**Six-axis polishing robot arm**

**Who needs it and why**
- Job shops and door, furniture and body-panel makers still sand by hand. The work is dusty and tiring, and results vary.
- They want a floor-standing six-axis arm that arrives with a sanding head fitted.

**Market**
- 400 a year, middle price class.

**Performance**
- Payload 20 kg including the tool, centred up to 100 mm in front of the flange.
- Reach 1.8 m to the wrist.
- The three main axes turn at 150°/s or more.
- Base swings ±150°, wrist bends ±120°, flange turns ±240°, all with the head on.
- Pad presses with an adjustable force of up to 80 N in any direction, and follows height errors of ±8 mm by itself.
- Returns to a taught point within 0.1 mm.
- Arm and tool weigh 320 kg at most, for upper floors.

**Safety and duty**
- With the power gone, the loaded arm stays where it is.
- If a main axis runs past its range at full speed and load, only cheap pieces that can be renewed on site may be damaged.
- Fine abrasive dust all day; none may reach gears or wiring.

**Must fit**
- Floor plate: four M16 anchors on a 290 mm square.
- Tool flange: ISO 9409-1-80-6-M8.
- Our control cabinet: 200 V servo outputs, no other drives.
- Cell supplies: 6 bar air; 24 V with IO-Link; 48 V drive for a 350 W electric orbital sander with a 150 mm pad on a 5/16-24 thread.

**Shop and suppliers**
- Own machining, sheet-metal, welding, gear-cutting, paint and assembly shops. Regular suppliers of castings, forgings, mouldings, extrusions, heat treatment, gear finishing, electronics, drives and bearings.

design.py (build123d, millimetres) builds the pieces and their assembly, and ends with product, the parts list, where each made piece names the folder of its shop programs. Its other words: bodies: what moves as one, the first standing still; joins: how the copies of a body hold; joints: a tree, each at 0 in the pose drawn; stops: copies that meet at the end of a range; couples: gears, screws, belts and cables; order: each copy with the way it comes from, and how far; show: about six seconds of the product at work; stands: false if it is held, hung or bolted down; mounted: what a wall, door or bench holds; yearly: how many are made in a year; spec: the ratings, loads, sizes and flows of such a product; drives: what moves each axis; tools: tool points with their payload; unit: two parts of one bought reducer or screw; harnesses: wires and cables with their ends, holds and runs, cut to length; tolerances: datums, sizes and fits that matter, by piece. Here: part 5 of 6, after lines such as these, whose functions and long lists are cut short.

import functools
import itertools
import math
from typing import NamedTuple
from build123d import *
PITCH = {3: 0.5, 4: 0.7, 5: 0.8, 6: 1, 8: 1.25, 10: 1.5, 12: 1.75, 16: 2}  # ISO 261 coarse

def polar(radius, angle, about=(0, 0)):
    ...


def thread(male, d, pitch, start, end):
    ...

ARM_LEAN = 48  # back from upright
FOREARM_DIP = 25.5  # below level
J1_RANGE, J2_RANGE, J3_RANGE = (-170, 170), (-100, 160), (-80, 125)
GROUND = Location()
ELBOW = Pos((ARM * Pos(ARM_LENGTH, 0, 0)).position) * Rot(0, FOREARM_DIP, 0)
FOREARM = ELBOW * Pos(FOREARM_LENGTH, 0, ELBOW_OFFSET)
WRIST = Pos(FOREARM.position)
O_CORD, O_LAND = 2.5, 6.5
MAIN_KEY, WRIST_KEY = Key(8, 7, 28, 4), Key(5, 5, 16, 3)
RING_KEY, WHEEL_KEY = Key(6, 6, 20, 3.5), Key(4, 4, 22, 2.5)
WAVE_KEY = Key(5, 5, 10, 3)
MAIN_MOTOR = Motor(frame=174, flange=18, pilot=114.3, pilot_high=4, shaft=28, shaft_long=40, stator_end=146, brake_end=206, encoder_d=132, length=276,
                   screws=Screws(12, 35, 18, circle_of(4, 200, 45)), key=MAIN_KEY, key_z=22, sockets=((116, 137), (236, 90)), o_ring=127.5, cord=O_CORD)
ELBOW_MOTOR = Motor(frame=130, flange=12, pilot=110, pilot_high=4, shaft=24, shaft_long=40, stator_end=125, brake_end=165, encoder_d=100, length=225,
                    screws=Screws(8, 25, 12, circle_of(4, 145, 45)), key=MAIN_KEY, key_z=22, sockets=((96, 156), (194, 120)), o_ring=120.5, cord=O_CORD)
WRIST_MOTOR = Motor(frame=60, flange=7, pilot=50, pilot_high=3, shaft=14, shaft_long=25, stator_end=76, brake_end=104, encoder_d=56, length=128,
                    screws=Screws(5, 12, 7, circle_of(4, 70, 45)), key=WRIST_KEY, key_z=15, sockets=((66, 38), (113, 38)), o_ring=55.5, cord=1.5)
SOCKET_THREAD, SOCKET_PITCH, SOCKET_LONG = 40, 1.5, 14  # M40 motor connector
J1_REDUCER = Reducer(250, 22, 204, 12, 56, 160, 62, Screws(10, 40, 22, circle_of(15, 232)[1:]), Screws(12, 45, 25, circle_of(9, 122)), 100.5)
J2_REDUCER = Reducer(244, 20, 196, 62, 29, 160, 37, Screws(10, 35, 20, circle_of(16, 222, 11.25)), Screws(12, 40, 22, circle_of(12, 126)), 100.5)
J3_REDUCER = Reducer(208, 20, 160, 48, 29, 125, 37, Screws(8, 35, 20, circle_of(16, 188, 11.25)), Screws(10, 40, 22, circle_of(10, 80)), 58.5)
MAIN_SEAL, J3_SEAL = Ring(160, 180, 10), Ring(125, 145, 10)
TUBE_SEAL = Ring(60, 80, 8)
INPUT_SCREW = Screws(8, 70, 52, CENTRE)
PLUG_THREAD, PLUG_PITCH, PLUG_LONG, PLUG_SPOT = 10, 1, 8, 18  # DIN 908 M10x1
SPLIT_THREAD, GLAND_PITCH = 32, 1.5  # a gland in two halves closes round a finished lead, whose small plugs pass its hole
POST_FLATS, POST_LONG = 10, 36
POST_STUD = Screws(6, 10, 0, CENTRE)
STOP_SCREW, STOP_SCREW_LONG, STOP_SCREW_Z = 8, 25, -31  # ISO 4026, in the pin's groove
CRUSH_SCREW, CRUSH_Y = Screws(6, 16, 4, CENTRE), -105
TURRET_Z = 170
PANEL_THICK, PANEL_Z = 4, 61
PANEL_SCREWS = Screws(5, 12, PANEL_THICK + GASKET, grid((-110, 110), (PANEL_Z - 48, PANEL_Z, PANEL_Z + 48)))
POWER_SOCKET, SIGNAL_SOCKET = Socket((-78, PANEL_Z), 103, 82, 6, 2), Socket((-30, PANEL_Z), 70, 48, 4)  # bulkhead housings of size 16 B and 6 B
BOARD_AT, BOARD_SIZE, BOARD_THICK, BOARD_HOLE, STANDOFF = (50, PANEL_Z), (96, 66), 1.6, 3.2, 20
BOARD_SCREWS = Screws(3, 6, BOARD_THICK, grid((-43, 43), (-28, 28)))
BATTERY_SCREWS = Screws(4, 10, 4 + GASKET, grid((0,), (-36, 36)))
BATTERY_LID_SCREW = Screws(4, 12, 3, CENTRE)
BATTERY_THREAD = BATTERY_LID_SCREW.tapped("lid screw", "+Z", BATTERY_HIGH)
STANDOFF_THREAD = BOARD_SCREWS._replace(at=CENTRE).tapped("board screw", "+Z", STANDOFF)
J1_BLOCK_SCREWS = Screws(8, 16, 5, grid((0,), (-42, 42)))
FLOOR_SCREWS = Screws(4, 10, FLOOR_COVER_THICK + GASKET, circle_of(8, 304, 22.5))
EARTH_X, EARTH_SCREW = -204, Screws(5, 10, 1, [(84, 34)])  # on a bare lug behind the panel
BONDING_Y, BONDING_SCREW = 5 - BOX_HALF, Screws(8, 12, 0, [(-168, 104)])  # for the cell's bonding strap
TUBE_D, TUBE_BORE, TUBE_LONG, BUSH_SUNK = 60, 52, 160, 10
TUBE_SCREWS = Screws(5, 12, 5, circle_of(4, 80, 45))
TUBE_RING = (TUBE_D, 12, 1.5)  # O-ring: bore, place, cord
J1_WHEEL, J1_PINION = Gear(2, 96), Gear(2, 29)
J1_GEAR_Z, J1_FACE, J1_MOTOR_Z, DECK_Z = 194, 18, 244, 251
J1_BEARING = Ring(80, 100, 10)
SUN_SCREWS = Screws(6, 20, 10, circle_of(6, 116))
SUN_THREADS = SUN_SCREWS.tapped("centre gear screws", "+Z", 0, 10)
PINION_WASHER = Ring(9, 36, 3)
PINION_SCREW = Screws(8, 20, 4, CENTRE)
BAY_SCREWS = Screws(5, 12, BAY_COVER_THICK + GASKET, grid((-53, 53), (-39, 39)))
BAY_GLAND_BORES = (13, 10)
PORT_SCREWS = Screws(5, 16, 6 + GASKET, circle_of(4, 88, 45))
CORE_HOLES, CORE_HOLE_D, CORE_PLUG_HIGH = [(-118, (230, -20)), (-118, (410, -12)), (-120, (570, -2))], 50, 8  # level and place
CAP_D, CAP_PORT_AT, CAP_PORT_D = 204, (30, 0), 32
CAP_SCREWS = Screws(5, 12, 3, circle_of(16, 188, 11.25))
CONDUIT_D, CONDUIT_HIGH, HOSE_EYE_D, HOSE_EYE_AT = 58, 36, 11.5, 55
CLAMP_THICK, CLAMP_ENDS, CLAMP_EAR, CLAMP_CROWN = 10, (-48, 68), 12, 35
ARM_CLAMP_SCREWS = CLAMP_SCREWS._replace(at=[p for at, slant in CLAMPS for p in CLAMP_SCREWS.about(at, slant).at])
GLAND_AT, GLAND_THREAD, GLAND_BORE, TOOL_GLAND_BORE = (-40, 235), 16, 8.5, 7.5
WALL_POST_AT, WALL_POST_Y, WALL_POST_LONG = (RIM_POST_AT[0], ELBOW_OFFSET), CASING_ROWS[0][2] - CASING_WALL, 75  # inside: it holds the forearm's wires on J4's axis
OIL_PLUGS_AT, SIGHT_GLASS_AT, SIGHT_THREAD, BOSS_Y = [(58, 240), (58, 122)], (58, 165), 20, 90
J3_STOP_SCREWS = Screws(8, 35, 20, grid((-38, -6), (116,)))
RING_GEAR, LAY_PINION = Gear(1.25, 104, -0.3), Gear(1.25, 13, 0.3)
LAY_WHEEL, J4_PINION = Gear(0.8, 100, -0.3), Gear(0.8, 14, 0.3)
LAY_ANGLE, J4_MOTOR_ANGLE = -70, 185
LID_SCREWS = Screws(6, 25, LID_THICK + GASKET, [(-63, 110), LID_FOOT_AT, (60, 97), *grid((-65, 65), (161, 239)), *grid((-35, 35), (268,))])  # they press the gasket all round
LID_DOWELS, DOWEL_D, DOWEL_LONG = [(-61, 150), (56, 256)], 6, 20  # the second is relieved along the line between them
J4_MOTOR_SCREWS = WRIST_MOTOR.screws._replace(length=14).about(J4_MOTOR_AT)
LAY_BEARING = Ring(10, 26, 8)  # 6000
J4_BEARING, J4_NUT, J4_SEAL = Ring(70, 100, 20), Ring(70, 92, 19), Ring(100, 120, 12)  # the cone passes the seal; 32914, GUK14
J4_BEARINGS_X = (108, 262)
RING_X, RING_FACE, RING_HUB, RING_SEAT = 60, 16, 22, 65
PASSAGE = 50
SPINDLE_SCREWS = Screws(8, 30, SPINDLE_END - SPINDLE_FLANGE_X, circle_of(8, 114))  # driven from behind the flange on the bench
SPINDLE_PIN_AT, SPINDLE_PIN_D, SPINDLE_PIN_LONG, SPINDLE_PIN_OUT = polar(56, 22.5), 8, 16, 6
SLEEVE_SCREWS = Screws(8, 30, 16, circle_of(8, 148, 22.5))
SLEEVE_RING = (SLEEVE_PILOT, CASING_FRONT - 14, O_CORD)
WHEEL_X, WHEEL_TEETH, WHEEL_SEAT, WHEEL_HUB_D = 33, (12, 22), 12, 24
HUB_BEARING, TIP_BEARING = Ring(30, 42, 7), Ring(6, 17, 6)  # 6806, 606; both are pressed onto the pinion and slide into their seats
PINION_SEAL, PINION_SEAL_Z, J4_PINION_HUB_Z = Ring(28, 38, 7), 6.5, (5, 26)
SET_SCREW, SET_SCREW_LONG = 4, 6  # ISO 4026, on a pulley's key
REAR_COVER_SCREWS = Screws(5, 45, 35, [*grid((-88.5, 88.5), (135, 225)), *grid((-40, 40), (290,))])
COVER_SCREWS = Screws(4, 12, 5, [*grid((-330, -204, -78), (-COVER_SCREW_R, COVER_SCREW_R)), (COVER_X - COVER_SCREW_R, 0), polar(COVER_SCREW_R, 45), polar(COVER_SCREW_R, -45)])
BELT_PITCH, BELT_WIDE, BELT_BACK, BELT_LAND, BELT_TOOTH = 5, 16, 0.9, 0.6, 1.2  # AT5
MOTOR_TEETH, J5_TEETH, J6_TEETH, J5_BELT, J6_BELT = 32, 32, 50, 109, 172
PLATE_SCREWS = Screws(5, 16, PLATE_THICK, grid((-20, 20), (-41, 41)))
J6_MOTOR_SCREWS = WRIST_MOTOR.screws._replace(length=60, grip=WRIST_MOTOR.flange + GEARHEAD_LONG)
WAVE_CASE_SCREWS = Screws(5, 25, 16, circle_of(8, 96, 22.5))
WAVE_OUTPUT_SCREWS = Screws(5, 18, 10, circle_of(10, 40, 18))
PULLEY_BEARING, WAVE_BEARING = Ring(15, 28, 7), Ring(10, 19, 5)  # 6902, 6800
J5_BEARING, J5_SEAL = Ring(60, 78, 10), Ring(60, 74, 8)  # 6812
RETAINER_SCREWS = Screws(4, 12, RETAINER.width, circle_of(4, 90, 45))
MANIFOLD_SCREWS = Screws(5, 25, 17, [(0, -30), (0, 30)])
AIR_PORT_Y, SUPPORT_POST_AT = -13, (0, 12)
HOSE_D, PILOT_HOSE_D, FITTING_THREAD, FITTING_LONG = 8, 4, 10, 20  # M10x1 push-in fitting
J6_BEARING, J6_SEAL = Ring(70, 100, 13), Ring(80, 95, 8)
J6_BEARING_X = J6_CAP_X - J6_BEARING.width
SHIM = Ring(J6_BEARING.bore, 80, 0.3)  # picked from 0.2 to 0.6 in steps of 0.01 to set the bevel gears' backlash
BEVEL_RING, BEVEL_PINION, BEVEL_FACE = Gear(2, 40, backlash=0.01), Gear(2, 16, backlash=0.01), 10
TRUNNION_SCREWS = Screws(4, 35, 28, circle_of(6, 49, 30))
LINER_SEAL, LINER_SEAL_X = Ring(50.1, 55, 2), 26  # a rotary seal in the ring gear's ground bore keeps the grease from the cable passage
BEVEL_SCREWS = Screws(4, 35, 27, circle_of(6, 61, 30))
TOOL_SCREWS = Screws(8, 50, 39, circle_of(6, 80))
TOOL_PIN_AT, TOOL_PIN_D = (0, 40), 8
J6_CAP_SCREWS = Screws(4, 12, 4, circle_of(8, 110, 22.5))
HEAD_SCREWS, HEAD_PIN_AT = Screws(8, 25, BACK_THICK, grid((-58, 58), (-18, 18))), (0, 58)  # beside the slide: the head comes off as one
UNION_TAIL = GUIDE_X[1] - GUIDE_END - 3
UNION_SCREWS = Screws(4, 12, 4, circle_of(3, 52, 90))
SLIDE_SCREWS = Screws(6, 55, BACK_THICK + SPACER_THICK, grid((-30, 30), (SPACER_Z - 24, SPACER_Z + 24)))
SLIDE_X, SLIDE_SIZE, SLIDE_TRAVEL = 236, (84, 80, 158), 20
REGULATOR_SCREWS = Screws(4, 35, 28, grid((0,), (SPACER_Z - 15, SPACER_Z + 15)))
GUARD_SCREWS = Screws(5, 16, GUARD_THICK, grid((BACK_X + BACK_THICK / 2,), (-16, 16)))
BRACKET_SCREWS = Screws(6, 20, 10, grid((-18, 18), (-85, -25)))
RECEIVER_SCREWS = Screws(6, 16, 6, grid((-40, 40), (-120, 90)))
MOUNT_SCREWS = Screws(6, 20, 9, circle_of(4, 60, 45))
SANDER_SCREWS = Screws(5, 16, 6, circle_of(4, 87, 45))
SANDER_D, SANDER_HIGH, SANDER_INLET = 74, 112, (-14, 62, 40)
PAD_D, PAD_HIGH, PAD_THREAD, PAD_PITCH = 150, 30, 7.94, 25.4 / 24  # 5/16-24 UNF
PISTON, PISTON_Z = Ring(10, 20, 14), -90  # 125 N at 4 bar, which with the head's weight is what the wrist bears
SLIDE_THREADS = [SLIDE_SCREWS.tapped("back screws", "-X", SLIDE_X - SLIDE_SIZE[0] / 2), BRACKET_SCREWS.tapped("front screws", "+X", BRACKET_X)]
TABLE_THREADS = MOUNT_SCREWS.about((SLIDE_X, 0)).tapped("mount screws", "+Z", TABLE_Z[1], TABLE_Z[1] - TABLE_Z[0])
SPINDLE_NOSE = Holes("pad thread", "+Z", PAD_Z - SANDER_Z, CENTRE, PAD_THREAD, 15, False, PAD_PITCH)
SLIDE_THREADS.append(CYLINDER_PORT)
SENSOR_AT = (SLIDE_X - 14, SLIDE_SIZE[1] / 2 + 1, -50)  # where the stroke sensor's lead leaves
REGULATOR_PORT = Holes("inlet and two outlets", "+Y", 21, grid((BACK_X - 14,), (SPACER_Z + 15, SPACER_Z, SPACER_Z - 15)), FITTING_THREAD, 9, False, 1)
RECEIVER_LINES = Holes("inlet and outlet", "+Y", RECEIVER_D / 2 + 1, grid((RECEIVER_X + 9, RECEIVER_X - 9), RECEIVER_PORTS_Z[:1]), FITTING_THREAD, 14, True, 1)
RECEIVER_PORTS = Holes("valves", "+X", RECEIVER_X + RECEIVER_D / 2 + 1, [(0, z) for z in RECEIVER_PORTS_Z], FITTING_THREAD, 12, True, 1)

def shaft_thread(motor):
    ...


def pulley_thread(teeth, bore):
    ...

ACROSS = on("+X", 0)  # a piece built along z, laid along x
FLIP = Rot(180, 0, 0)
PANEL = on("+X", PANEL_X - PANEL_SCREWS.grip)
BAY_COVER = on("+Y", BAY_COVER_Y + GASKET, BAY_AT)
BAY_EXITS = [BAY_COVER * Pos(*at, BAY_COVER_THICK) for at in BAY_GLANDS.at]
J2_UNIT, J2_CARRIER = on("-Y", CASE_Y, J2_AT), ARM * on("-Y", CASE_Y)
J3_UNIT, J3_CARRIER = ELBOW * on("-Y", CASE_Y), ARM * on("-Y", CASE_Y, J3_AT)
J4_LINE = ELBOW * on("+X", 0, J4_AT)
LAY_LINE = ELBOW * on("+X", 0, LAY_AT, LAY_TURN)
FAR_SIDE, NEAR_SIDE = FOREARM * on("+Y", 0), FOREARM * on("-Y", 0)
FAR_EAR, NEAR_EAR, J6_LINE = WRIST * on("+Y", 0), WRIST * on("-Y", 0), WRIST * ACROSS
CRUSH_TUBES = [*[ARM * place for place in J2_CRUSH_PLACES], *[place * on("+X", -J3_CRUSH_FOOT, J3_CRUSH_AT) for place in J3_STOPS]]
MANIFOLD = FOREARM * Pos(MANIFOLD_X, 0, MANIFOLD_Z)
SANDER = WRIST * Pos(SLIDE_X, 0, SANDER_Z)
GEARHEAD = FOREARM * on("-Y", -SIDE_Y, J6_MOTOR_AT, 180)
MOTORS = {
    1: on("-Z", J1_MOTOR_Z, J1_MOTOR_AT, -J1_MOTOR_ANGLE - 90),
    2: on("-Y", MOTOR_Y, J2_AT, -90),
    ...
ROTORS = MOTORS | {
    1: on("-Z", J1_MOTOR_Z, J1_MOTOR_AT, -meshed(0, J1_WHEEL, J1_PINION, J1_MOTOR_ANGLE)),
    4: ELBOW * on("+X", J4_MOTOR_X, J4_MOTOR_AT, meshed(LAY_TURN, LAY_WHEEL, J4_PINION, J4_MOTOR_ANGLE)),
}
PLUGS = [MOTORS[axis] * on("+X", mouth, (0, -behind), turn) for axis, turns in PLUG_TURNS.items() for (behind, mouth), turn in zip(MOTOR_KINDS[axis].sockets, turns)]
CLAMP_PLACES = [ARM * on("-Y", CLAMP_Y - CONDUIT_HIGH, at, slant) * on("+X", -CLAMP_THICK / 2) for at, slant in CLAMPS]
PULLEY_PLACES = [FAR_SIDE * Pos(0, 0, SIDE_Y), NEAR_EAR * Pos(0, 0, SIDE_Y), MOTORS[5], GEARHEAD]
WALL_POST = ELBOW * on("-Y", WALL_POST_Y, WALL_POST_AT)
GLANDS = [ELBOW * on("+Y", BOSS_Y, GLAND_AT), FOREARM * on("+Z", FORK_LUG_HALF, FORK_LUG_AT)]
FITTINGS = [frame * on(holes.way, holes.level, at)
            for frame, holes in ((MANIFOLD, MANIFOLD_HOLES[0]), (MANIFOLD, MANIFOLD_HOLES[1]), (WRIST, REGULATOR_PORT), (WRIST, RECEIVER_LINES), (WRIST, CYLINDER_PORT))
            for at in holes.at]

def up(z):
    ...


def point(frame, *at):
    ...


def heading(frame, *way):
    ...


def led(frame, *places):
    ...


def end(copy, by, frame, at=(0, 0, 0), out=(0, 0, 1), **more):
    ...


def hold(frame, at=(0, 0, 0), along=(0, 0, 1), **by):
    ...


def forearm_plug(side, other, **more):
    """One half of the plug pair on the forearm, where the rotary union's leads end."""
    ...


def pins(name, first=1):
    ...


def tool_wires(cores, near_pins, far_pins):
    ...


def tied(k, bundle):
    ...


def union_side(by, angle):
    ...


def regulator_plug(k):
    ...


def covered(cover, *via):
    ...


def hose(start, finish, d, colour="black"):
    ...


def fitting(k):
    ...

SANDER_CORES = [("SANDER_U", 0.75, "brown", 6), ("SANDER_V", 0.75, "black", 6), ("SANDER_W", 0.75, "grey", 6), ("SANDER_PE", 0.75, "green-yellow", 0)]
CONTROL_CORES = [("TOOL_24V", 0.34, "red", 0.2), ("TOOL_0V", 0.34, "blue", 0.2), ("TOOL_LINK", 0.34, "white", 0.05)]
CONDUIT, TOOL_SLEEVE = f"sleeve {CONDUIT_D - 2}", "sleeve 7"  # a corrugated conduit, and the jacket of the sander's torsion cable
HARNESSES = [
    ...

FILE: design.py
    {"name": "Tool supply",
     "ends": {"cell": {"by": "open", "body": "turret", "at": [130, -420, 20], "out": [0, 0, 1]},  # on from here in a slack loop on the floor, which follows J1 and belongs to the cell
              "inlet": fitting(0), "plug": forearm_plug(-1, "Wrist lead", fitted_in_place=True)},
     "holds": {**{f"eye {k}": hold(place, (HOSE_EYE_AT, 0, CLAMP_THICK / 2), by=f"Clamp band-{k}") for k, place in enumerate(CLAMP_PLACES, 1)},
               "rim": tied(6, HOSE_EYE_D), "support": tied(5, 8)},
     "runs": [covered("braid", "cell", 725, (143, -367, 380), (145, -304, 535), (60, -260, 592), "eye 1"),
              covered("braid", "eye 1", 246, "eye 2", 164, "eye 3"),
              covered("braid", "eye 3", 520, (-420, -240, 1040), *led(ELBOW, (-120, -170, 150)), "rim"),
              ["rim", 860, *led(ELBOW, (0, -105, 325), (287, -60, 315), (480, -20, 300)), "inlet"],  # slack for the whole turn of J4
              covered(TOOL_SLEEVE, "rim", 920, *led(ELBOW, (-5, -105, 335), (287, -50, 330), (500, 0, 335)), "support"), covered("sleeve", "support", 45, "plug")],
     "wires": tool_wires(SANDER_CORES + CONTROL_CORES, pins("cell"), pins("plug")), "cables": [hose("cell", "inlet", HOSE_D)]},
    {"name": "Wrist lead",
     "ends": {"plug": forearm_plug(1, "Tool supply", fitted_in_place=True), "outlet": fitting(1),
              "union": end("Rotary union shaft-1", "lead", WRIST, (UNION_TAIL, 4, 0), (-1, 0, 0)), "union air": end("Rotary union shaft-1", "fitting", WRIST, (UNION_TAIL, -5, 0), (-1, 0, 0))},
     "holds": {"fork": hold(GLANDS[1], (0, 0, 4), (0, 0, -1), by="Tool gland-1"), "guide": hold(WRIST, (UNION_TAIL - 35, 0, 0), (1, 0, 0))},
     "runs": [["outlet", 255, *led(FOREARM, (-228, AIR_PORT_Y, 172), (-165, -8, 105), (-125, 0, 55)), "fork"], covered("sleeve", "plug", 130, "fork"),
              covered("sleeve", "fork", 265, *led(FOREARM, (-95, 0, -50), (-45, 0, -25)), *led(WRIST, (10, 0, 0)), "guide"), ["guide", 37, "union"], ["guide", 36, "union air"]],
     "wires": tool_wires(SANDER_CORES + CONTROL_CORES, pins("plug"), pins("union")), "cables": [hose("outlet", "union air", PILOT_HOSE_D, "pink")]},
    {"name": "Sander lead", "ends": {"union": union_side("lead", 30), "sander": end("Sander-1", "M12 power 4", SANDER, SANDER_INLET, (-1, 0, 0))},
     "runs": [covered("sleeve", "union", 215, *led(WRIST, (172, 55, 30), (150, 85, 42), (120, 85, 60), (128, 66, 84)), "sander")],
     "wires": tool_wires(SANDER_CORES, pins("union"), pins("sander"))},
    {"name": "Regulator lead", "ends": {"union": union_side("lead", 200), "regulator": regulator_plug(0)},
     "runs": [covered("sleeve", "union", 150, *led(WRIST, (180, -55, -30), (185, -66, -75)), "regulator")], "wires": tool_wires(CONTROL_CORES, pins("union"), pins("regulator"))},
    {"name": "Sensor lead", "ends": {"sensor": end("Compliance cylinder-1", "lead", WRIST, SENSOR_AT), "regulator": regulator_plug(1)},
     "runs": [["sensor", 250, *led(WRIST, (205, 50, -24), (180, 25, -45), (180, -30, -58), (192, -66, -88)), "regulator"]],
     "cables": [{"kind": "3x0.14 sensor cable", "d": 3, "from": "sensor", "to": "regulator", "amps": 0.03}]},
    *[{"name": name, "ends": {"in": start, "out": finish}, "runs": [["in", length, *led(WRIST, *via), "out"]], "cables": [hose("in", "out", PILOT_HOSE_D)]}
      for name, start, finish, length, *via in (("Regulator air", union_side("fitting", -30), fitting(2), 170, (172, 55, -35), (160, 85, -62), (140, 78, -90)),
                                                ("Receiver air", fitting(3), fitting(5), 300, (190, 100, -112), (310, 104, -112)),
                                                ("Cylinder air", fitting(6), fitting(7), 160, (295, 100, -138)),
                                                ("Return air", fitting(4), fitting(8), 150, (170, 95, -135)))],
]

# ---------------------------------------------------------------- Pieces

YELLOW = "#e8b90f paint"
CASTING, BAR, GEAR_STEEL, TOUGH_STEEL = "aluminium A356", "aluminium 6061-T6", "case-hardening steel 16MnCr5", "alloy steel 42CrMo4"  # A356 is hardened to T6 before milling
SHEET, NITRILE, CRUSH_ALLOY = "mild steel S235", "rubber NBR", "aluminium 6063-T6"
MADE = {
    "Base": ("cast iron", YELLOW), "Turret": ("ductile iron", YELLOW), "Lower arm": (CASTING, YELLOW), "Elbow casing": (CASTING, YELLOW),
    "Rear cover": (CASTING, YELLOW), "Bearing sleeve": (CASTING, YELLOW), "Forearm": (CASTING, YELLOW), "Side cover": (CASTING, YELLOW), "Wrist housing": (CASTING, YELLOW),
    "Cable tube": ("steel C45", "blackened steel"), "Centre gear": (GEAR_STEEL, "steel"), "J1 pinion": (GEAR_STEEL, "steel"),
    "J4 spindle": (TOUGH_STEEL, "steel"), "J4 ring gear": (GEAR_STEEL, "steel"), "J4 pinion shaft": (GEAR_STEEL, "steel"), "J4 wheel": (GEAR_STEEL, "steel"),
    "J4 motor pinion": (GEAR_STEEL, "steel"), "Gear lid": (BAR, "aluminium"), "J5 input shaft": (TOUGH_STEEL, "steel"), "J5 input cover": (BAR, "aluminium"),
    "Trunnion": (TOUGH_STEEL, "steel"), "Bevel pinion": (GEAR_STEEL, "steel"), "Bevel ring gear": (GEAR_STEEL, "steel"), "Wrist liner": (BAR, "aluminium"),
    "J6 bearing cap": (BAR, YELLOW), "Tool flange": ("steel C45", "blackened steel"),
    "Connector panel": (SHEET, "black paint"), "Shoulder cap": (SHEET, YELLOW), "Motor plate": (SHEET, "zinc steel"), "Bearing retainer": (SHEET, "zinc steel"),
    "Rear gasket": (NITRILE, "black rubber"), "Lid gasket": (NITRILE, "black rubber"), "Side gasket": (NITRILE, "black rubber"),
    "Clamp saddle": (BAR, "black anodised aluminium"), "Clamp band": (BAR, "anodised aluminium"), "J3 stop": ("steel C45", YELLOW), "Hose support": (BAR, "anodised aluminium"),
    "Tool adapter": (BAR, "dark grey anodised aluminium"), "Tool plate": (BAR, "anodised aluminium"), "Slide spacer": (BAR, "anodised aluminium"),
    "Tool guard": (SHEET, "dark grey paint"), "Sander mount": (BAR, "black anodised aluminium"), "Receiver bracket": (BAR, "black anodised aluminium"),
    "Stop pin": ("structural steel S355", "blackened steel"), "J1 stop": ("steel C45", "blackened steel"),
    "J2 crush tube": (CRUSH_ALLOY, YELLOW), "J3 crush tube": (CRUSH_ALLOY, "#4a1410 paint"),
    "Spindle liner": ("HDPE", "black plastic"), "Cable guide": (BAR, "anodised aluminium"), "Bay cover": (SHEET, YELLOW),
    "Bay gasket": (NITRILE, "black rubber"), "Panel gasket": (NITRILE, "black rubber"), "Floor gasket": (NITRILE, "black rubber"),
    "Battery gasket": (NITRILE, "black rubber"), "Conduit gasket": (NITRILE, "black rubber"), "Floor cover": (SHEET, "dark grey paint"),
    "Encoder board": ("FR4", "green plastic"),
}
SCREW_SETS = {  # each with the number of sets; class 12.9, and all but those of the panel, the covers and the earth go in with medium thread lock, as the set screws do
    "Cable tube screw": (TUBE_SCREWS, 1), "Panel screw": (PANEL_SCREWS, 1), "Socket screw": (POWER_SOCKET.screws, 2), "Earth screw": (EARTH_SCREW, 1), "Board screw": (BOARD_SCREWS, 1),
    "Battery box screw": (BATTERY_SCREWS, 1), "Battery lid screw": (BATTERY_LID_SCREW, 1), "J1 stop screw": (J1_BLOCK_SCREWS, 1), "Bay cover screw": (BAY_SCREWS, 1),
    "Bonding screw": (BONDING_SCREW, 1), "Floor cover screw": (FLOOR_SCREWS, 1),
    "Main motor screw": (MAIN_MOTOR.screws, 2), "Elbow motor screw": (ELBOW_MOTOR.screws, 1), "Centre gear screw": (SUN_SCREWS, 1),
    "Pinion screw with thread lock": (PINION_SCREW, 1), "Input gear screw": (INPUT_SCREW, 2),
    "J1 case screw": (J1_REDUCER.case_screws, 1), "J1 carrier screw": (J1_REDUCER.carrier_screws, 1),
    "J2 case screw": (J2_REDUCER.case_screws, 1), "J2 carrier screw": (J2_REDUCER.carrier_screws, 1),
    "J3 case screw": (J3_REDUCER.case_screws, 1), "J3 carrier screw": (J3_REDUCER.carrier_screws, 1),
    "Conduit flange screw": (PORT_SCREWS, 2), "Shoulder cap screw": (CAP_SCREWS, 1), "Clamp screw": (ARM_CLAMP_SCREWS, 1),
    "Rear cover screw": (REAR_COVER_SCREWS, 1), "J3 stop screw": (J3_STOP_SCREWS, 2), "Crush tube screw": (CRUSH_SCREW, 4),
    "Sleeve screw": (SLEEVE_SCREWS, 1), "Lid screw": (LID_SCREWS, 1), "J4 motor screw": (J4_MOTOR_SCREWS, 1), "Spindle screw": (SPINDLE_SCREWS, 1),
    "Side cover screw": (COVER_SCREWS, 2), "Motor plate screw": (PLATE_SCREWS, 2), "J5 motor screw": (WRIST_MOTOR.screws, 1), "J6 motor screw": (J6_MOTOR_SCREWS, 1),
    "J5 output screw": (WAVE_OUTPUT_SCREWS, 1), "J5 case screw": (WAVE_CASE_SCREWS, 1), "Retainer screw with thread lock": (RETAINER_SCREWS, 1), "Hose support screw": (MANIFOLD_SCREWS, 1),
    "Trunnion screw": (TRUNNION_SCREWS, 1), "J6 cap screw": (J6_CAP_SCREWS, 1), "Flange screw": (BEVEL_SCREWS, 1), "Tool screw": (TOOL_SCREWS, 1),
    "Slide screw": (SLIDE_SCREWS, 1), "Regulator screw": (REGULATOR_SCREWS, 1), "Guard screw": (GUARD_SCREWS, 1), "Mount screw": (MOUNT_SCREWS, 1),
    "Sander screw": (SANDER_SCREWS, 1), "Bracket screw": (BRACKET_SCREWS, 1), "Receiver screw": (RECEIVER_SCREWS, 1), "Union screw": (UNION_SCREWS, 1), "Head screw": (HEAD_SCREWS, 1),
}
PAINTED_OVER = {"J2 case screw", "J3 case screw", "J3 carrier screw", "J3 stop screw", "Conduit flange screw", "Shoulder cap screw"}  # heads touched up after assembly


def bought(name, finish, material, grams, threads=(), **more):
    return {"bought": name, "finish": finish, "material": material, "grams": grams, **({"threads": list(threads)} if threads else {}), **more}


def stud(d, pitch, length):
    return [thread(True, d, pitch, (0, 0, 0), (0, 0, -length))]


def motor_pieces(piece, name, motor, grams):
    sockets = [[] if motor is WRIST_MOTOR else [thread(True, SOCKET_THREAD, SOCKET_PITCH, (mouth - SOCKET_LONG, 0, -behind), (mouth, 0, -behind))] for behind, mouth in motor.sockets]
    return {piece: bought(name, "black paint", "steel", round(0.58 * grams), sockets[0]),
            piece + " brake": bought(name, "black paint", "steel", round(0.15 * grams)),
            piece + " encoder": bought(name, "black plastic", "aluminium", round(0.05 * grams), sockets[1]),
            piece + " rotor": bought(name, "steel", "steel", round(0.22 * grams), [t for holes in shaft_thread(motor) for t in holes.threads()])}


def reducer_pieces(axis, name, size, grams):
    return {axis + " reducer case": bought(name, YELLOW, "steel", round(0.4 * grams)),
            axis + " reducer carrier": bought(name, "steel", "steel", round(0.6 * grams), size.carrier_screws.tapped("screws", "+Z", size.output).threads())}


def bearing_pieces(piece, name, size, grams, outer=0.45):
    name += ", {:g} x {:g} x {:g}".format(*size)
    return {f"{piece} {side} ring": bought(name, "ground steel", "bearing steel", round(share * grams, 1)) for side, share in (("outer", outer), ("inner", 1 - outer))}


def seal_piece(size):
    return bought("rotary shaft seal {:g} x {:g} x {:g}, type A, NBR".format(*size), "black rubber", NITRILE, round(0.5 * size.d))


def o_ring_piece(d, cord=O_CORD):
    return bought(f"O-ring {d - cord:.0f} x {cord:g}, NBR", "black rubber", NITRILE, round(0.003 * d * cord**2, 1))


def key_piece(key):
    return bought("parallel key DIN 6885 A {:g} x {:g} x {:g}".format(*key), "steel", "steel", round(0.007 * key.width * key.height * key.length, 1))


def circlip_piece(shaft, grams):
    return bought(f"external circlip DIN 471 for a {shaft:g} mm shaft", "blackened steel", "spring steel", grams, flexible=True)


def pulley_piece(teeth, bore, grams):
    return bought(f"timing pulley AT5, {teeth} teeth, {BELT_WIDE} mm belt, bore {bore}, keyway, {'two' if bore == WRIST_MOTOR.shaft else 'no'} flanges", "aluminium", "aluminium", grams, pulley_thread(teeth, bore).threads())


def belt_piece(teeth):
    return bought(f"timing belt AT5, {BELT_WIDE} wide, polyurethane on steel cords, endless, {teeth * BELT_PITCH} long, {teeth} teeth", "black rubber", "rubber", round(0.25 * teeth), flexible=True)


J1_RATIO, J2_RATIO, J3_RATIO, WAVE_RATIO, GEARHEAD_RATIO = 36.75, 129, 121, 80, 10
J1_GEARING = f"hollow cycloidal reducer, size 100, {J1_RATIO} to 1, 980 N m, with angular contact main bearings"
J2_GEARING = f"two-stage cycloidal reducer, size 160, {J2_RATIO} to 1, 1600 N m, with angular contact main bearings"
J3_GEARING = f"two-stage cycloidal reducer, size 80, {J3_RATIO} to 1, 784 N m, with angular contact main bearings"
J5_GEARING = f"flat strain wave reducer unit, size 25, {WAVE_RATIO} to 1, 60 N m on average, 96 N m peak, with crossed roller bearing and seal"
J6_GEARING = f"low-backlash planetary gearbox, 60 mm frame, {GEARHEAD_RATIO} to 1, 15 N m"
BATTERY_NAME = "dust-tight battery box for four C cells, 6 V, with screwed lid and leads"
SLIDE_NAME = f"guided low-friction air cylinder, bore {PISTON.d}, stroke {SLIDE_TRAVEL}, double-acting, worked at 4 bar, with bellows and stroke sensor"
UNION_NAME = "rotary union with slip ring: one air way with push-in ports for 4 mm tube, four rings of 10 A and four of 2 A, with leads"
SANDER_NAME = "random-orbital sander for robots with brushless motor, 48 V, 350 W, 10000 rpm"
PIECES = {
    **{name: {"folder": name.lower().replace(" ", "_"), "material": material, "finish": finish} for name, (material, finish) in MADE.items()},
    **{name: {"bought": f"ISO4762 M{screws.m}x{screws.length}", "finish": YELLOW if name in PAINTED_OVER else "blackened steel"} for name, (screws, _) in SCREW_SETS.items()},
    **motor_pieces("Main motor", "AC servo motor 2.5 kW 200 V, 13 N m at stall, 4000 rpm at most, with absolute encoder and spring brake 18 N m", MAIN_MOTOR, 17500),
    **motor_pieces("Elbow motor", "AC servo motor 1.2 kW 200 V, 5 N m at stall, 4000 rpm at most, with absolute encoder and spring brake 8 N m", ELBOW_MOTOR, 8000),
    **motor_pieces("Wrist motor", "AC servo motor 400 W 200 V, 1.3 N m at stall, 5000 rpm at most, with absolute encoder and spring brake 1.5 N m", WRIST_MOTOR, 1600),
    **reducer_pieces("J1", J1_GEARING, J1_REDUCER, 18500), **reducer_pieces("J2", J2_GEARING, J2_REDUCER, 20000), **reducer_pieces("J3", J3_GEARING, J3_REDUCER, 11000),
    "J1 reducer sun": bought(J1_GEARING, "steel", "steel", 1300, SUN_THREADS.threads()),
    "J2 reducer input gear": bought(J2_GEARING, "steel", "steel", 680),
    "J3 reducer input gear": bought(J3_GEARING, "steel", "steel", 720),
    "J5 circular spline": bought(J5_GEARING, "steel", "steel", 650),
    "J5 flexspline": bought(J5_GEARING, "steel", "steel", 340),
    "J5 wave generator": bought(J5_GEARING, "steel", "steel", 160),
    "J6 gearhead": bought(J6_GEARING, "aluminium", "steel", 560),
    "J6 gearhead carrier": bought(J6_GEARING, "steel", "steel", 240),
    "J6 gearhead sun": bought(J6_GEARING, "steel", "steel", 80),
    **bearing_pieces("Centre bearing", "ball bearing 6816", J1_BEARING, 150),
    **bearing_pieces("J4 bearing", "taper roller bearing 32914", J4_BEARING, 490, 0.28),
    **bearing_pieces("Pinion bearing", "ball bearing 6000", LAY_BEARING, 19),
    **bearing_pieces("Pinion hub bearing", "ball bearing 6806", HUB_BEARING, 26),
    **bearing_pieces("Pinion tip bearing", "ball bearing 606", TIP_BEARING, 6),
    **bearing_pieces("Pilot bearing", "ball bearing 6800", WAVE_BEARING, 5),
    **bearing_pieces("Shaft bearing", "sealed ball bearing 6902-2RS", PULLEY_BEARING, 16),
    **bearing_pieces("J5 bearing", "sealed ball bearing 6812-2RS", J5_BEARING, 105),
    **bearing_pieces("J6 bearing", "crossed roller bearing 27.7 kN", J6_BEARING, 350),
    "Main oil seal": seal_piece(MAIN_SEAL), "Tube oil seal": seal_piece(TUBE_SEAL), "J3 oil seal": seal_piece(J3_SEAL),
    "J4 oil seal": seal_piece(J4_SEAL), "J5 oil seal": seal_piece(J5_SEAL), "J6 oil seal": seal_piece(J6_SEAL),
    "Main motor O-ring": o_ring_piece(MAIN_MOTOR.o_ring), "Elbow motor O-ring": o_ring_piece(ELBOW_MOTOR.o_ring),
    "J4 motor O-ring": o_ring_piece(WRIST_MOTOR.o_ring, WRIST_MOTOR.cord),
    **{f"{piece} O-ring": o_ring_piece(bore - cord, cord) for piece, (bore, _, cord) in (("Tube", TUBE_RING), ("Sleeve", SLEEVE_RING))},
    "Pinion oil seal": seal_piece(PINION_SEAL),
    "Liner rotary seal": bought(f"rotary glide seal for a {LINER_SEAL.d} mm bore: filled PTFE ring on an NBR energiser", "black rubber", NITRILE, 2),
    "J1 case O-ring": o_ring_piece(J1_REDUCER.pilot + O_LAND), "J2 case O-ring": o_ring_piece(J2_REDUCER.pilot + O_LAND), "J3 case O-ring": o_ring_piece(J3_REDUCER.pilot + O_LAND),
    "Carrier O-ring": o_ring_piece(J1_REDUCER.o_ring), "J3 carrier O-ring": o_ring_piece(J3_REDUCER.o_ring),
    "Motor key": key_piece(MAIN_KEY), "Ring gear key": key_piece(RING_KEY), "Wheel key": key_piece(WHEEL_KEY),
    "Pulley key": key_piece(WRIST_KEY), "Sun key": key_piece(WRIST_KEY), "Pinion key": key_piece(WRIST_KEY), "Wave generator key": key_piece(WAVE_KEY),
    "Ring gear circlip": circlip_piece(RING_SEAT, 18), "Wheel circlip": circlip_piece(WHEEL_SEAT, 0.5), "Bevel circlip": circlip_piece(PULLEY_BEARING.bore, 0.7),
    "Spindle nut": bought("slotted lock nut GUK14, M70x2, with nylon locking ring", "blackened steel", "steel", 240, [thread(False, J4_NUT.bore, 2, (0, 0, 0), (0, 0, J4_NUT.width))]),
    "J2 carrier washer": {"bought": "ISO7089 M12", "finish": "blackened steel"}, "J3 carrier washer": {"bought": "ISO7089 M10", "finish": YELLOW},
    "Bevel shim": bought("shim washer {:g} x {:g} x {:g}".format(*SHIM), "steel", "spring steel", 2.8),
    "Pinion washer": bought("shaft end washer {:g} x {:g} x {:g}".format(*PINION_WASHER), "steel", "steel", 22),
    "Pulley set screw": {"bought": f"ISO4026 M{SET_SCREW}x{SET_SCREW_LONG}"},
    "Stop set screw": {"bought": f"ISO4026 M{STOP_SCREW}x{STOP_SCREW_LONG}"}, "Spindle dowel": {"bought": f"ISO2338 {SPINDLE_PIN_D}x{SPINDLE_PIN_LONG}"},
    "Lid diamond pin": bought(f"relieved (diamond) dowel pin {DOWEL_D} x {DOWEL_LONG}, shank r6", "ground steel", "steel", 4),
    "Lid dowel": {"bought": f"ISO2338 {DOWEL_D}x{DOWEL_LONG}"}, "Tool dowel": {"bought": f"ISO2338 {TOOL_PIN_D}x16"},
    "J5 pulley": pulley_piece(J5_TEETH, PULLEY_BEARING.bore, 90), "J6 pulley": pulley_piece(J6_TEETH, PULLEY_BEARING.bore, 220), "Motor pulley": pulley_piece(MOTOR_TEETH, WRIST_MOTOR.shaft, 46),
    "J5 belt": belt_piece(J5_BELT), "J6 belt": belt_piece(J6_BELT),
    "Motor plug": bought("angled M40 motor plug", "dark grey paint", "aluminium", 220, [thread(False, SOCKET_THREAD, SOCKET_PITCH, (0, 0, -SOCKET_LONG), (0, 0, 0))]),
    "Power socket": bought("heavy-duty bulkhead socket, size 16 B, modular: 8 crimp contacts of 40 A, 36 of 10 A and earth, 400 V", "grey paint", "aluminium", 320),
    "Signal socket": bought("heavy-duty bulkhead socket, size 6 B, 24 crimp contacts and earth, 250 V 10 A", "grey paint", "aluminium", 150),
    "Standoff": bought(f"hexagon standoff M3 x {STANDOFF}, male-female", "brass", "brass", 4, stud(3, PITCH[3], PANEL_THICK) + STANDOFF_THREAD.threads()),
    "Battery box": bought(BATTERY_NAME, "black plastic", "ABS", 60, BATTERY_THREAD.threads()),
    "Battery lid": bought(BATTERY_NAME, "black plastic", "ABS", 12),
    "Backup cell": bought("alkaline cell LR14 (C), 1.5 V", "zinc steel", "steel", 68),
    **{piece: bought(f"stand-off cable tie mount, {long} high, with M6 stud", "zinc steel", "steel", grams, stud(POST_STUD.m, 1, POST_STUD.length))
       for piece, long, grams in (("Cable post", POST_LONG, 28), ("Long cable post", WALL_POST_LONG, 54))},
    "Core plug": bought(f"core plug DIN 443, {CORE_HOLE_D} mm", YELLOW, "steel", 33),
    **{f"{piece} bush": bought(f"push-in end bush for a {bore} mm tube bore", "black plastic", "PA6", 6) for piece, bore in (("Tube", TUBE_BORE), ("Spindle", PASSAGE))},
    **{f"{piece} gland": bought(f"split cable gland M{SPLIT_THREAD}x{GLAND_PITCH} in two halves, with insert for {bore} mm", "black plastic", "PA6", 12, stud(SPLIT_THREAD, GLAND_PITCH, 8))
       for piece, bore in zip(("Deck", "Shoulder", "Cable"), (*BAY_GLAND_BORES, GLAND_BORE))},
    "Rotary union": bought(UNION_NAME, "black anodised aluminium", "aluminium", 150), "Rotary union shaft": bought(UNION_NAME, "aluminium", "aluminium", 110),
    "Lubricant plug": bought("sealing screw plug DIN 908 M10x1", "blackened steel", "steel", 7, stud(PLUG_THREAD, PLUG_PITCH, PLUG_LONG)),
    "Sight glass": bought("oil sight glass M20x1.5", "brass", "brass", 28, stud(SIGHT_THREAD, 1.5, 9)),
    "Tool gland": bought("cable gland M16x1.5 with reducing insert", "black plastic", "PA6", 7, stud(GLAND_THREAD, 1.5, 8)),
    "Grease port cap": bought(f"rubber blanking grommet for a {CAP_PORT_D} mm hole", "#33240c plastic", NITRILE, 6),
    "Conduit flange": bought("flanged conduit fitting, size 56", YELLOW, "PA6", 60),
    "Inlet fitting": bought(f"push-in fitting M10x1 for {HOSE_D} mm tube", "nickel", "brass", 14, stud(FITTING_THREAD, 1, 7)),
    "Air fitting": bought(f"push-in fitting M10x1 for {PILOT_HOSE_D} mm tube", "nickel", "brass", 14, stud(FITTING_THREAD, 1, 7)),
    "Compliance cylinder": bought(SLIDE_NAME, "#8f7c3e paint", "aluminium", 2300, [t for holes in SLIDE_THREADS for t in holes.threads()]),

    "Compliance table": bought(SLIDE_NAME, "dark grey paint", "steel", 520, TABLE_THREADS.threads()),
    "Compliance bellows": bought(SLIDE_NAME, "black rubber", NITRILE, 15, flexible=True),
    "Air regulator": bought("two-channel proportional air regulator, 0 to 4 bar, 24 V 3 W, IO-Link, with an input for a stroke sensor", "white plastic", "aluminium", 180, REGULATOR_PORT.threads()),
    "Sander": bought(SANDER_NAME, "aluminium", "aluminium", 750),
    "Sander rotor": bought(SANDER_NAME, "steel", "steel", 350, SPINDLE_NOSE.threads()),
    "Backing pad": bought(f"backing pad {PAD_D} mm with 5/16-24 stud", "#4a3238 plastic", "PA6", 150, stud(PAD_THREAD, PAD_PITCH, 12)),
    "Abrasive disc": bought(f"self-adhesive abrasive disc {PAD_D} mm, P400", "#8a4a52 plastic", "card", 10),
    "Air receiver": bought("aluminium air receiver 0.5 l, 10 bar, with feet", "aluminium", "aluminium", 650, RECEIVER_PORTS.threads() + RECEIVER_LINES.threads()),
    "Receiver valve": bought("bleed and drain valve M10x1", "nickel", "brass", 40, stud(FITTING_THREAD, 1, 7)),
}


# ---------------------------------------------------------------- Bodies, joints and order of assembly


def copies(listed):
    """Copies by name: "Pin-2" is one, "Pin-2..5" several, a set of screws all its copies, any other name its first."""
    found = []
    for name in listed.split(", "):
        piece, _, numbers = name.rpartition("-")
        if not numbers[0].isdigit():
            piece, numbers = name, f"1..{len(SCREW_SETS[name][0].at) * SCREW_SETS[name][1] if name in SCREW_SETS else 1}"
        found += [f"{piece}-{k}" for k in range(int(numbers.split("..")[0]), int(numbers.split("..")[-1]) + 1)]
    return found


def housing(motor, k):
    return f"{motor}-{k}, {motor} brake-{k}, {motor} encoder-{k}"


def whole(motor, k):
    return f"{housing(motor, k)}, {motor} rotor-{k}"


def rings(bearing, k=1):
    return f"{bearing} outer ring-{k}, {bearing} inner ring-{k}"


def hinge(name, carrier, body, frame, limits=None, drawn=0):
    return {"name": name, "type": "hinge", "on": carrier, "moves": body, "at": point(frame, 0, 0, 0), "axis": heading(frame), **({"range": [v - drawn for v in limits]} if limits else {})}


def put(listed, frame=None, travel=60):
    """A step: these copies, or a group, come in along the frame's z; from behind if the travel is negative."""
    step = {"put": [listed] if listed[0] == "@" else copies(listed)}
    return step | {"from": heading(frame, 0, 0, travel), "travel": abs(travel)} if frame else step


def led_in(listed, frame, *moves):
    """A step with a crooked way in: these moves in the frame, from its place outward."""
    return put(listed) | {"path": [point(Location((0, 0, 0), frame.orientation), *move) for move in moves]}


def each(frame, travel, *steps):
    return [put(listed, frame, travel) for listed in steps]


def group(name, *steps):
    return {"group": name, "steps": list(steps)}


def closed(gland, place):
    """A split gland is closed round its lead, then screwed in."""
    return group(gland, put(f"{gland}-1"), put(f"{gland}-2", place * SIDEWAYS, -20)), put(f"@{gland}", place, 20)


SIDEWAYS = Rot(0, 90, 0)  # from a shaft's axis to its key seat
BODIES = {
    "base": "Base",
    "turret": f"Turret, J1 reducer case, J1 case screw, J1 case O-ring, Main oil seal-1..2, Tube oil seal-1, Centre bearing outer ring, {housing('Main motor', '1..2')}, "
              "Main motor O-ring-1..2, Main motor screw, Motor plug-1..4, J2 reducer case, J2 case screw, J2 case O-ring, Stop pin, Stop set screw, "
              "Lubricant plug-1, Lubricant plug-8, Cable post-2..4, Bay gasket, Bay cover, Bay cover screw, Deck gland-1..2, Shoulder gland-1..2, Conduit gasket-1, Conduit flange-1, Conduit flange screw-1..4",
    "lower arm": "Lower arm, J2 reducer carrier, J2 carrier screw, Carrier O-ring-2, J3 reducer carrier, J3 carrier screw, J3 carrier O-ring, Shoulder cap, Shoulder cap screw, "
                 "J2 carrier washer-1..12, J3 carrier washer-1..10, Grease port cap, Clamp saddle-1..3, Clamp band-1..3, Clamp screw, Core plug-1..3, "
                 "J2 crush tube-1..2, Crush tube screw-1..2, Lubricant plug-2..3",
    "elbow": f"Elbow casing, Cable post-6, Long cable post, J3 reducer case, J3 oil seal, J3 case screw, J3 case O-ring, {housing('Elbow motor', 1)}, Elbow motor O-ring, Elbow motor screw, Motor plug-5..6, "
             "Rear gasket, Rear cover, Rear cover screw, Cable gland-1..2, Sight glass, Lubricant plug-4..5, Lubricant plug-9..10, J3 stop-1..2, J3 stop screw, J3 crush tube-1..2, Crush tube screw-3..4, "
             "Conduit gasket-2, Conduit flange-2, Conduit flange screw-5..8, Bearing sleeve, Sleeve O-ring, Sleeve screw, J4 bearing outer ring-1..2, J4 oil seal, Pinion bearing outer ring-1..2, "
             "Pinion hub bearing outer ring, Pinion tip bearing outer ring, "
             f"Lid gasket, Gear lid, Lid dowel, Lid diamond pin, Lid screw, Tube oil seal-2, Pinion oil seal, {housing('Wrist motor', 1)}, J4 motor O-ring, J4 motor screw",
    "forearm": "Forearm, J4 spindle, Spindle screw, Spindle dowel, Spindle liner, Spindle bush-1..2, "
               "J4 bearing inner ring-1..2, Spindle nut, J4 ring gear, Ring gear key, Ring gear circlip, Side gasket-1..2, Side cover-1..2, "
               f"Side cover screw, Motor plate-1..2, Motor plate screw, {housing('Wrist motor', '2..3')}, J5 motor screw, J6 motor screw, J6 gearhead, J5 belt, J6 belt, "
               "J5 circular spline, J5 input cover, J5 case screw, Shaft bearing outer ring-3, J5 oil seal, J5 bearing outer ring, Bearing retainer, Retainer screw with thread lock, "
               "Hose support, Hose support screw, Inlet fitting, Air fitting-1, Cable post-5, Tool gland-1",
    "wrist": "Wrist housing, J5 flexspline, J5 output screw, Pilot bearing outer ring, Trunnion, Trunnion screw, J5 bearing inner ring, Shaft bearing outer ring-1..2, "
             "Wrist liner, Liner rotary seal, Cable guide, Rotary union shaft, J6 bearing outer ring, J6 bearing cap, J6 cap screw, J6 oil seal, Lubricant plug-6",
    "flange": "Tool flange, Flange screw, Bevel ring gear, Bevel shim, J6 bearing inner ring, Tool adapter, Tool dowel-1..2, Tool plate, Tool screw, Slide spacer, Compliance cylinder, Compliance bellows, Slide screw, "
              "Air regulator, Regulator screw, Air fitting-2..8, Rotary union, Union screw, Head screw, Tool guard, Guard screw, Receiver bracket, Bracket screw, Air receiver, Receiver screw, Receiver valve-1..2",
    "sander": "Compliance table, Sander mount, Mount screw, Sander, Sander screw",
    "pad": "Sander rotor, Backing pad, Abrasive disc",
    "centre gear": "Centre gear, J1 reducer sun, Centre gear screw, Centre bearing inner ring",
    "J1 rotor": "Main motor rotor-1, Motor key-1, J1 pinion, Pinion washer, Pinion screw with thread lock",
    "J2 rotor": "Main motor rotor-2, Motor key-2, J2 reducer input gear, Input gear screw-1",
    "J3 rotor": "Elbow motor rotor, Motor key-3, J3 reducer input gear, Input gear screw-2",
    "J4 pinion shaft": "J4 pinion shaft, J4 wheel, Wheel key, Wheel circlip, Pinion bearing inner ring-1..2",
    "J4 rotor": "Wrist motor rotor-1, J4 motor pinion, Pinion key, Pinion hub bearing inner ring, Pinion tip bearing inner ring",
    "J5 input": "J5 input shaft, J5 wave generator, Wave generator key, Pilot bearing inner ring, Shaft bearing inner ring-3, J5 pulley, Pulley key-1, Pulley set screw-1",
    "J5 rotor": "Wrist motor rotor-2, Motor pulley-1, Pulley key-3, Pulley set screw-3",
    "J6 pinion": "Bevel pinion, Bevel circlip, Shaft bearing inner ring-1..2, J6 pulley, Pulley key-2, Pulley set screw-2",
    "J6 carrier": "J6 gearhead carrier, Motor pulley-2, Pulley key-4, Pulley set screw-4",
    "J6 rotor": "Wrist motor rotor-3, J6 gearhead sun, Sun key",
}
PRESSED = {  # seals, bushes and round dowels are drawn at their nominal size and bring their own oversize
    "Turret": "Tube oil seal-1", "Centre gear": "Centre bearing inner ring",
    "J1 reducer case": "Main oil seal-1", "J2 reducer case": "Main oil seal-2", "J3 reducer case": "J3 oil seal",
    "Bearing sleeve": "J4 bearing outer ring-1..2, J4 oil seal", "J4 spindle": "J4 bearing inner ring-2, Spindle bush-1..2",
    "Elbow casing": "Lid dowel, Lid diamond pin", "Gear lid": "Tube oil seal-2, Pinion oil seal", "J4 pinion shaft": "Pinion bearing inner ring-2",
    "J4 motor pinion": "Pinion hub bearing inner ring, Pinion tip bearing inner ring",
    "Forearm": "J5 oil seal, Spindle dowel", "Trunnion": "J5 bearing inner ring, Shaft bearing outer ring-1..2", "J5 input shaft": "Pilot bearing inner ring, Shaft bearing inner ring-3",
    "Wrist housing": "Wrist liner", "J6 bearing cap": "J6 oil seal", "Tool flange": "Tool dowel-1", "Tool adapter": "Tool dowel-2", "Wrist liner": "Cable guide",
    "Lower arm": "Core plug-1..3", "Cable tube": "Tube bush-1..2",
}
ORDER = [  # the gear rooms are filled through their plugs at the end: J4 with oil to its sight glass, the others with grease
    group("pedestal", put("Turret"), put("Tube oil seal-1", GROUND, -110),  # built upside down on the bench, then turned over and set down by the turret's eyebolts
          group("J1 reducer", put("J1 reducer case, J1 reducer carrier, J1 reducer sun"), *each(GROUND, -40, "Main oil seal-1", "Carrier O-ring-1"),
                *each(GROUND, 60, "J1 case O-ring", "Centre gear", "Centre gear screw", rings("Centre bearing"))),
          group("base", put("Base"), *each(GROUND, 100, "J1 stop", "J1 stop screw"), put("Bonding screw", J2_UNIT, 20)),
          *each(GROUND, -100, "@J1 reducer", "J1 case screw", "Stop pin"), put("Stop set screw", ACROSS), put("@base", GROUND, -100),
          group("cable tube", put("Cable tube"), *each(GROUND, 170, "Tube O-ring", "Tube bush-2"), put("Tube bush-1", GROUND, -20)),
          *each(GROUND, -270, "J1 carrier screw", "@cable tube", "Cable tube screw", "Cable post-1"), put("Cable post-4", BAY_COVER, 120),
          group("panel", put("Connector panel"), *each(PANEL, 40, "Standoff-1..4", "Encoder board", "Board screw"),
                *each(PANEL, -70, "Power socket, Signal socket", "Socket screw", "Battery gasket", "Battery box", "Battery box screw")),
          *each(PANEL, -70, "Panel gasket", "Earth screw", "@panel", "Panel screw"),  # the base is wired while its underside is open
          *each(GROUND, -40, "Floor gasket", "Floor cover", "Floor cover screw")),
    put("@pedestal"),
    *each(GROUND, 60, "Lubricant plug-1", "Cable post-2..3"), put("Lubricant plug-7..8", BAY_COVER, 120),
    group("J1 motor", put(whole("Main motor", 1)), put("Motor key-1", ROTORS[1] * SIDEWAYS), *each(MOTORS[1], 70, "Main motor O-ring-1", "J1 pinion", "Pinion washer", "Pinion screw with thread lock")),
    *each(MOTORS[1], -430, "@J1 motor", "Main motor screw-1..4"),
    group("J2 reducer", put("J2 reducer case, J2 reducer carrier"), *each(J2_UNIT, 40, "Main oil seal-2", "Carrier O-ring-2"), put("J2 case O-ring", J2_UNIT, -80)),
    *each(J2_UNIT, 120, "@J2 reducer", "J2 case screw", "Conduit gasket-1", "Conduit flange-1", "Conduit flange screw-1..4"),
    group("J2 motor", put(whole("Main motor", 2)), put("Motor key-2", ROTORS[2] * SIDEWAYS), *each(MOTORS[2], 100, "Main motor O-ring-2", "J2 reducer input gear", "Input gear screw-1")),
    *each(MOTORS[2], -320, "@J2 motor", "Main motor screw-5..8"),
    group("lower arm", put("Lower arm"), put("Core plug-1..3", J2_UNIT, -70),
          *[step for k, place in enumerate(CRUSH_TUBES[:2], 1) for step in each(place, 70, f"J2 crush tube-{k}", f"Crush tube screw-{k}")]),
    *each(J2_UNIT, 110, "@lower arm", "J2 carrier washer-1..12", "J2 carrier screw", "Lubricant plug-2..3", "Shoulder cap", "Shoulder cap screw", "Grease port cap", "Clamp saddle-1..3"),
    group("elbow", put("Elbow casing"),
          group("J3 reducer", put("J3 reducer case, J3 reducer carrier"), *each(J3_UNIT, 40, "J3 oil seal", "J3 carrier O-ring"), put("J3 case O-ring", J3_UNIT, -70)),
          *each(J3_UNIT, 100, "@J3 reducer", "J3 case screw", "Conduit gasket-2", "Conduit flange-2", "Conduit flange screw-5..8", "Cable post-6", "J3 stop-1..2", "J3 stop screw"),
          *[step for k, place in enumerate(CRUSH_TUBES[2:], 1) for step in each(place, 90, f"J3 crush tube-{k}", f"Crush tube screw-{k + 2}")],
          *each(J3_UNIT, -40, "Sight glass", "Lubricant plug-4..5, Lubricant plug-9"), put("Lubricant plug-10", ELBOW, 20),
          group("J3 motor", put(whole("Elbow motor", 1)), put("Motor key-3", ROTORS[3] * SIDEWAYS), *each(MOTORS[3], 100, "Elbow motor O-ring", "J3 reducer input gear", "Input gear screw-2")),
          *each(MOTORS[3], -260, "@J3 motor", "Elbow motor screw"),
          group("sleeve", put("Bearing sleeve"), put("Sleeve O-ring", J4_LINE, -200), put("J4 bearing outer ring-1", J4_LINE, -60), *each(J4_LINE, 50, "J4 bearing outer ring-2", "J4 oil seal")),
          *each(J4_LINE, 220, "@sleeve", "Sleeve screw")),
    put("@elbow", J3_UNIT, -100), *each(J3_UNIT, 90, "J3 carrier washer-1..10", "J3 carrier screw"),
    group("forearm", put("Forearm"),
          group("spindle", put("J4 spindle"), put("Spindle bush-2", J4_LINE, 20), *each(J4_LINE, -310, "J4 bearing inner ring-2", "Spindle liner", "Spindle bush-1")),
          *each(J4_LINE, -40, "Spindle dowel", "@spindle"), put("Spindle screw", J4_LINE, -340),
          group("wrist", put("Wrist housing"), group("liner", put("Wrist liner"), put("Liner rotary seal", J6_LINE, 20)), put("@liner", J6_LINE, 90),
                put("Cable guide", J6_LINE, -140), put("Lubricant plug-6", WRIST, 30)),
          put("@wrist", J6_LINE, 160),
          *each(FAR_SIDE, 70, "J5 circular spline, J5 flexspline", "J5 output screw"),
          group("J5 input", put("J5 input shaft"), put(rings("Pilot bearing"), FAR_SIDE, -20), put("Wave generator key", FAR_SIDE * SIDEWAYS, 20),
                *each(FAR_SIDE, 60, "J5 wave generator", rings("Shaft bearing", 3))),
          *each(FAR_SIDE, 70, "@J5 input", "J5 input cover", "J5 case screw"),
          group("trunnion", put("Trunnion"), put(rings("Shaft bearing", 2), NEAR_EAR, 30), *each(NEAR_EAR, -90, rings("Shaft bearing", 1), "Bevel pinion"), put("Bevel circlip", NEAR_EAR, 40)),
          *each(NEAR_EAR, 90, "@trunnion", "Trunnion screw", "J5 oil seal", rings("J5 bearing"), "Bearing retainer", "Retainer screw with thread lock"),
          group("flange", put("Bevel ring gear"), *each(J6_LINE, 70, "Bevel shim", rings("J6 bearing"), "J6 bearing cap", "J6 oil seal", "Tool flange", "Flange screw")),
          *each(J6_LINE, 90, "@flange", "J6 cap screw"),
          group("J5 motor", put("Motor plate-1"), *each(MOTORS[5], -150, whole("Wrist motor", 2), "J5 motor screw")),
          *each(FAR_SIDE, 170, "@J5 motor", "Motor plate screw-1..4"),
          group("keyed motor", put(whole("Wrist motor", 3)), put("Sun key", MOTORS[6] * SIDEWAYS, 20)),
          group("J6 motor", put("Motor plate-2"), *each(GEARHEAD, -200, "J6 gearhead, J6 gearhead carrier, J6 gearhead sun", "@keyed motor", "J6 motor screw")),
          *each(NEAR_SIDE, 220, "@J6 motor", "Motor plate screw-5..8"),
          *[step for k, (pulley, place) in enumerate(zip(("J5 pulley", "J6 pulley", "Motor pulley-1", "Motor pulley-2"), PULLEY_PLACES), 1)
            for step in (put(f"Pulley key-{k}", place * SIDEWAYS, 20), put(pulley, place, 40), put(f"Pulley set screw-{k}", place * SIDEWAYS, 40))],
          put("J5 belt", FAR_SIDE, 40), put("J6 belt", NEAR_SIDE, 40),
          *each(MANIFOLD, 90, "Hose support", "Hose support screw", "Cable post-5", "Tool gland-1")),
    put("@forearm", J4_LINE, 300), *each(J4_LINE, -240, "J4 bearing inner ring-1", "Spindle nut"),  # the nut takes a socket wrench from behind
    group("pinion shaft", put("J4 pinion shaft"), put(rings("Pinion bearing", 2), J4_LINE, 20)),  # pressed by its inner ring
    put("@pinion shaft", J4_LINE, -220),
    led_in("Ring gear key", J4_LINE, (5, 0, 0), (0, 0, -200)), *each(J4_LINE, -200, "J4 ring gear", "Ring gear circlip"),
    led_in("Wheel key", LAY_LINE, (4, 0, 0), (0, 0, -200)), *each(J4_LINE, -200, "J4 wheel", "Wheel circlip", rings("Pinion bearing", 1)),
    group("motor pinion", put("J4 motor pinion"), put(rings("Pinion hub bearing"), J4_LINE, -30), put(rings("Pinion tip bearing"), J4_LINE, 20)),  # pressed by their inner rings
    led_in("@motor pinion", J4_LINE, (0, 0, -15), (*polar(5, J4_MOTOR_ANGLE), 0), (0, 0, -200)),  # off its axis until the small bearing has passed the wheel
    group("gear lid", put("Gear lid"), put("Tube oil seal-2, Pinion oil seal", J4_LINE, 20)),
    group("J4 motor", put(whole("Wrist motor", 1)), put("Pinion key", ROTORS[4] * SIDEWAYS, 20), put("J4 motor O-ring", MOTORS[4], 50)),  # shaft and key get anti-fretting paste
    *each(J4_LINE, -220, "Lid dowel, Lid diamond pin", "Lid gasket", "@gear lid", "Lid screw", "@J4 motor", "J4 motor screw"), put("Long cable post", WALL_POST, 20),
    *each(BAY_COVER, 20, "Bay gasket", "Bay cover", "Bay cover screw"),
    *closed("Deck gland", BAY_EXITS[0]), *closed("Shoulder gland", BAY_EXITS[1]), *closed("Cable gland", GLANDS[0]),
    *[put(f"Motor plug-{k}", place, 16) for k, place in enumerate(PLUGS, 1)],  # each comes finished on its lead
    *each(PANEL, -70, "Backup cell-1..4", "Battery lid", "Battery lid screw"),
    *each(J2_UNIT, 80, "Clamp band-1..3", "Clamp screw"),
    *each(J4_LINE, -70, "Rear gasket", "Rear cover", "Rear cover screw"),
    *each(FAR_SIDE, 60, "Side gasket-1", "Side cover-1", "Side cover screw-1..9"),
    *each(NEAR_SIDE, 60, "Side gasket-2", "Side cover-2", "Side cover screw-10..18"),
    *each(J6_LINE, 100, "Tool dowel-1", "Tool adapter", "Tool screw", "Tool dowel-2", "Rotary union, Rotary union shaft", "Union screw"),
    group("sanding head", put("Tool plate"), *each(J6_LINE, 100, "Slide spacer", "Compliance cylinder, Compliance table, Compliance bellows"),
          *each(J6_LINE, -60, "Slide screw", "Air regulator", "Regulator screw"), *each(WRIST, -40, "Tool guard", "Guard screw"),
          *each(WRIST, 140, "Sander mount", "Mount screw", "Sander, Sander rotor", "Sander screw"),
          *each(J6_LINE, 80, "Receiver bracket", "Bracket screw", "Air receiver", "Receiver screw", "Receiver valve-1..2"),
          *[put(f"Air fitting-{k}", place, 20) for k, place in enumerate(FITTINGS[2:], 2)]),
    *each(J6_LINE, 100, "@sanding head", "Head screw"), put("Inlet fitting", FITTINGS[0], 20), put("Air fitting-1", FITTINGS[1], 20),
    *each(WRIST, 40, "Backing pad", "Abrasive disc"),
]

product = {
    "name": "Six-axis polishing robot arm",
    "yearly": 400,
    "pieces": PIECES,
    "bodies": {body: copies(listed) for body, listed in BODIES.items()},
    "joins": [
        *[[copy, copies(host)[0], "press"] for host, listed in PRESSED.items() for copy in copies(listed)],
        ["Grease port cap-1", "Shoulder cap-1", "snap"], ["Abrasive disc-1", "Backing pad-1", "glue"],
        ["J4 ring gear-1", "J4 spindle-1", "glue"],  # retaining compound fills the seat, so that the key has no play
        ["Pinion bearing inner ring-1", "J4 pinion shaft-1", "glue"],
    ],
    "joints": [
        hinge("J1", "base", "turret", up(TURRET_Z), J1_RANGE),
        hinge("J2", "turret", "lower arm", J2_UNIT * FLIP, J2_RANGE, -ARM_LEAN),
        hinge("J3", "lower arm", "elbow", J3_UNIT, J3_RANGE, -ARM_LEAN - FOREARM_DIP),  # against the lower arm; the controller counts it from the level
        hinge("J4", "elbow", "forearm", J4_LINE * up(J4_BEARINGS_X[1]), (-200, 200)),
        hinge("J5", "forearm", "wrist", NEAR_EAR, (-140, 140), FOREARM_DIP),
        hinge("J6", "wrist", "flange", J6_LINE * up(J6_BEARING_X), (-270, 270)),
        hinge("compliance", "flange", "sander", SANDER, (-SLIDE_TRAVEL / 2, SLIDE_TRAVEL / 2)) | {"type": "slide"},
        hinge("pad", "sander", "pad", SANDER),  # the pad spins freely on an eccentric that orbits 5 mm
        hinge("centre gear", "turret", "centre gear", up(J1_GEAR_Z)),
        hinge("J1 rotor", "turret", "J1 rotor", MOTORS[1] * FLIP),
        hinge("J2 rotor", "turret", "J2 rotor", MOTORS[2] * FLIP),
        hinge("J3 rotor", "elbow", "J3 rotor", MOTORS[3]),
        hinge("J4 pinion shaft", "elbow", "J4 pinion shaft", LAY_LINE * up(RING_X)),
        hinge("J4 rotor", "elbow", "J4 rotor", MOTORS[4]),
        hinge("J5 input", "forearm", "J5 input", PULLEY_PLACES[0]),
        hinge("J5 rotor", "forearm", "J5 rotor", MOTORS[5]),
        hinge("J6 pinion", "wrist", "J6 pinion", PULLEY_PLACES[1]),
        hinge("J6 carrier", "forearm", "J6 carrier", GEARHEAD),
        hinge("J6 rotor", "forearm", "J6 rotor", MOTORS[6]),
    ],
    "stops": [{"joint": "compliance", "at": side * SLIDE_TRAVEL / 2, "between": ["Compliance table-1", "Compliance cylinder-1"]} for side in (-1, 1)],
    "couples": [
        {"follows": "centre gear", "drive": "J1", "ratio": -J1_RATIO, "between": ["J1 reducer sun-1", "J1 reducer carrier-1"], "unit": True},
        {"follows": "J1 rotor", "drive": "centre gear", "ratio": -J1_WHEEL.teeth / J1_PINION.teeth, "between": ["J1 pinion-1", "Centre gear-1"]},
        {"follows": "J2 rotor", "drive": "J2", "ratio": J2_RATIO, "between": ["J2 reducer input gear-1", "J2 reducer carrier-1"], "unit": True},
        {"follows": "J3 rotor", "drive": "J3", "ratio": -J3_RATIO, "between": ["J3 reducer input gear-1", "J3 reducer carrier-1"], "unit": True},
        {"follows": "J4 pinion shaft", "drive": "J4", "ratio": -RING_GEAR.teeth / LAY_PINION.teeth, "between": ["J4 pinion shaft-1", "J4 ring gear-1"]},
        {"follows": "J4 rotor", "drive": "J4 pinion shaft", "ratio": -LAY_WHEEL.teeth / J4_PINION.teeth, "between": ["J4 motor pinion-1", "J4 wheel-1"]},
        {"follows": "J5 input", "drive": "J5", "ratio": WAVE_RATIO, "between": ["J5 wave generator-1", "J5 flexspline-1"], "unit": True},
        {"follows": "J5 rotor", "drive": "J5 input", "between": ["Motor pulley-1", "J5 pulley-1"], "belt": "J5 belt-1"},
        {"follows": "J6 pinion", "drive": "J6", "ratio": -BEVEL_RING.teeth / BEVEL_PINION.teeth, "between": ["Bevel pinion-1", "Bevel ring gear-1"]},
        {"follows": "J6 carrier", "drive": "J6 pinion", "between": ["Motor pulley-2", "J6 pulley-1"], "belt": "J6 belt-1"},
        {"follows": "J6 rotor", "drive": "J6 carrier", "ratio": GEARHEAD_RATIO, "between": ["J6 gearhead sun-1", "J6 gearhead carrier-1"], "unit": True},
    ],
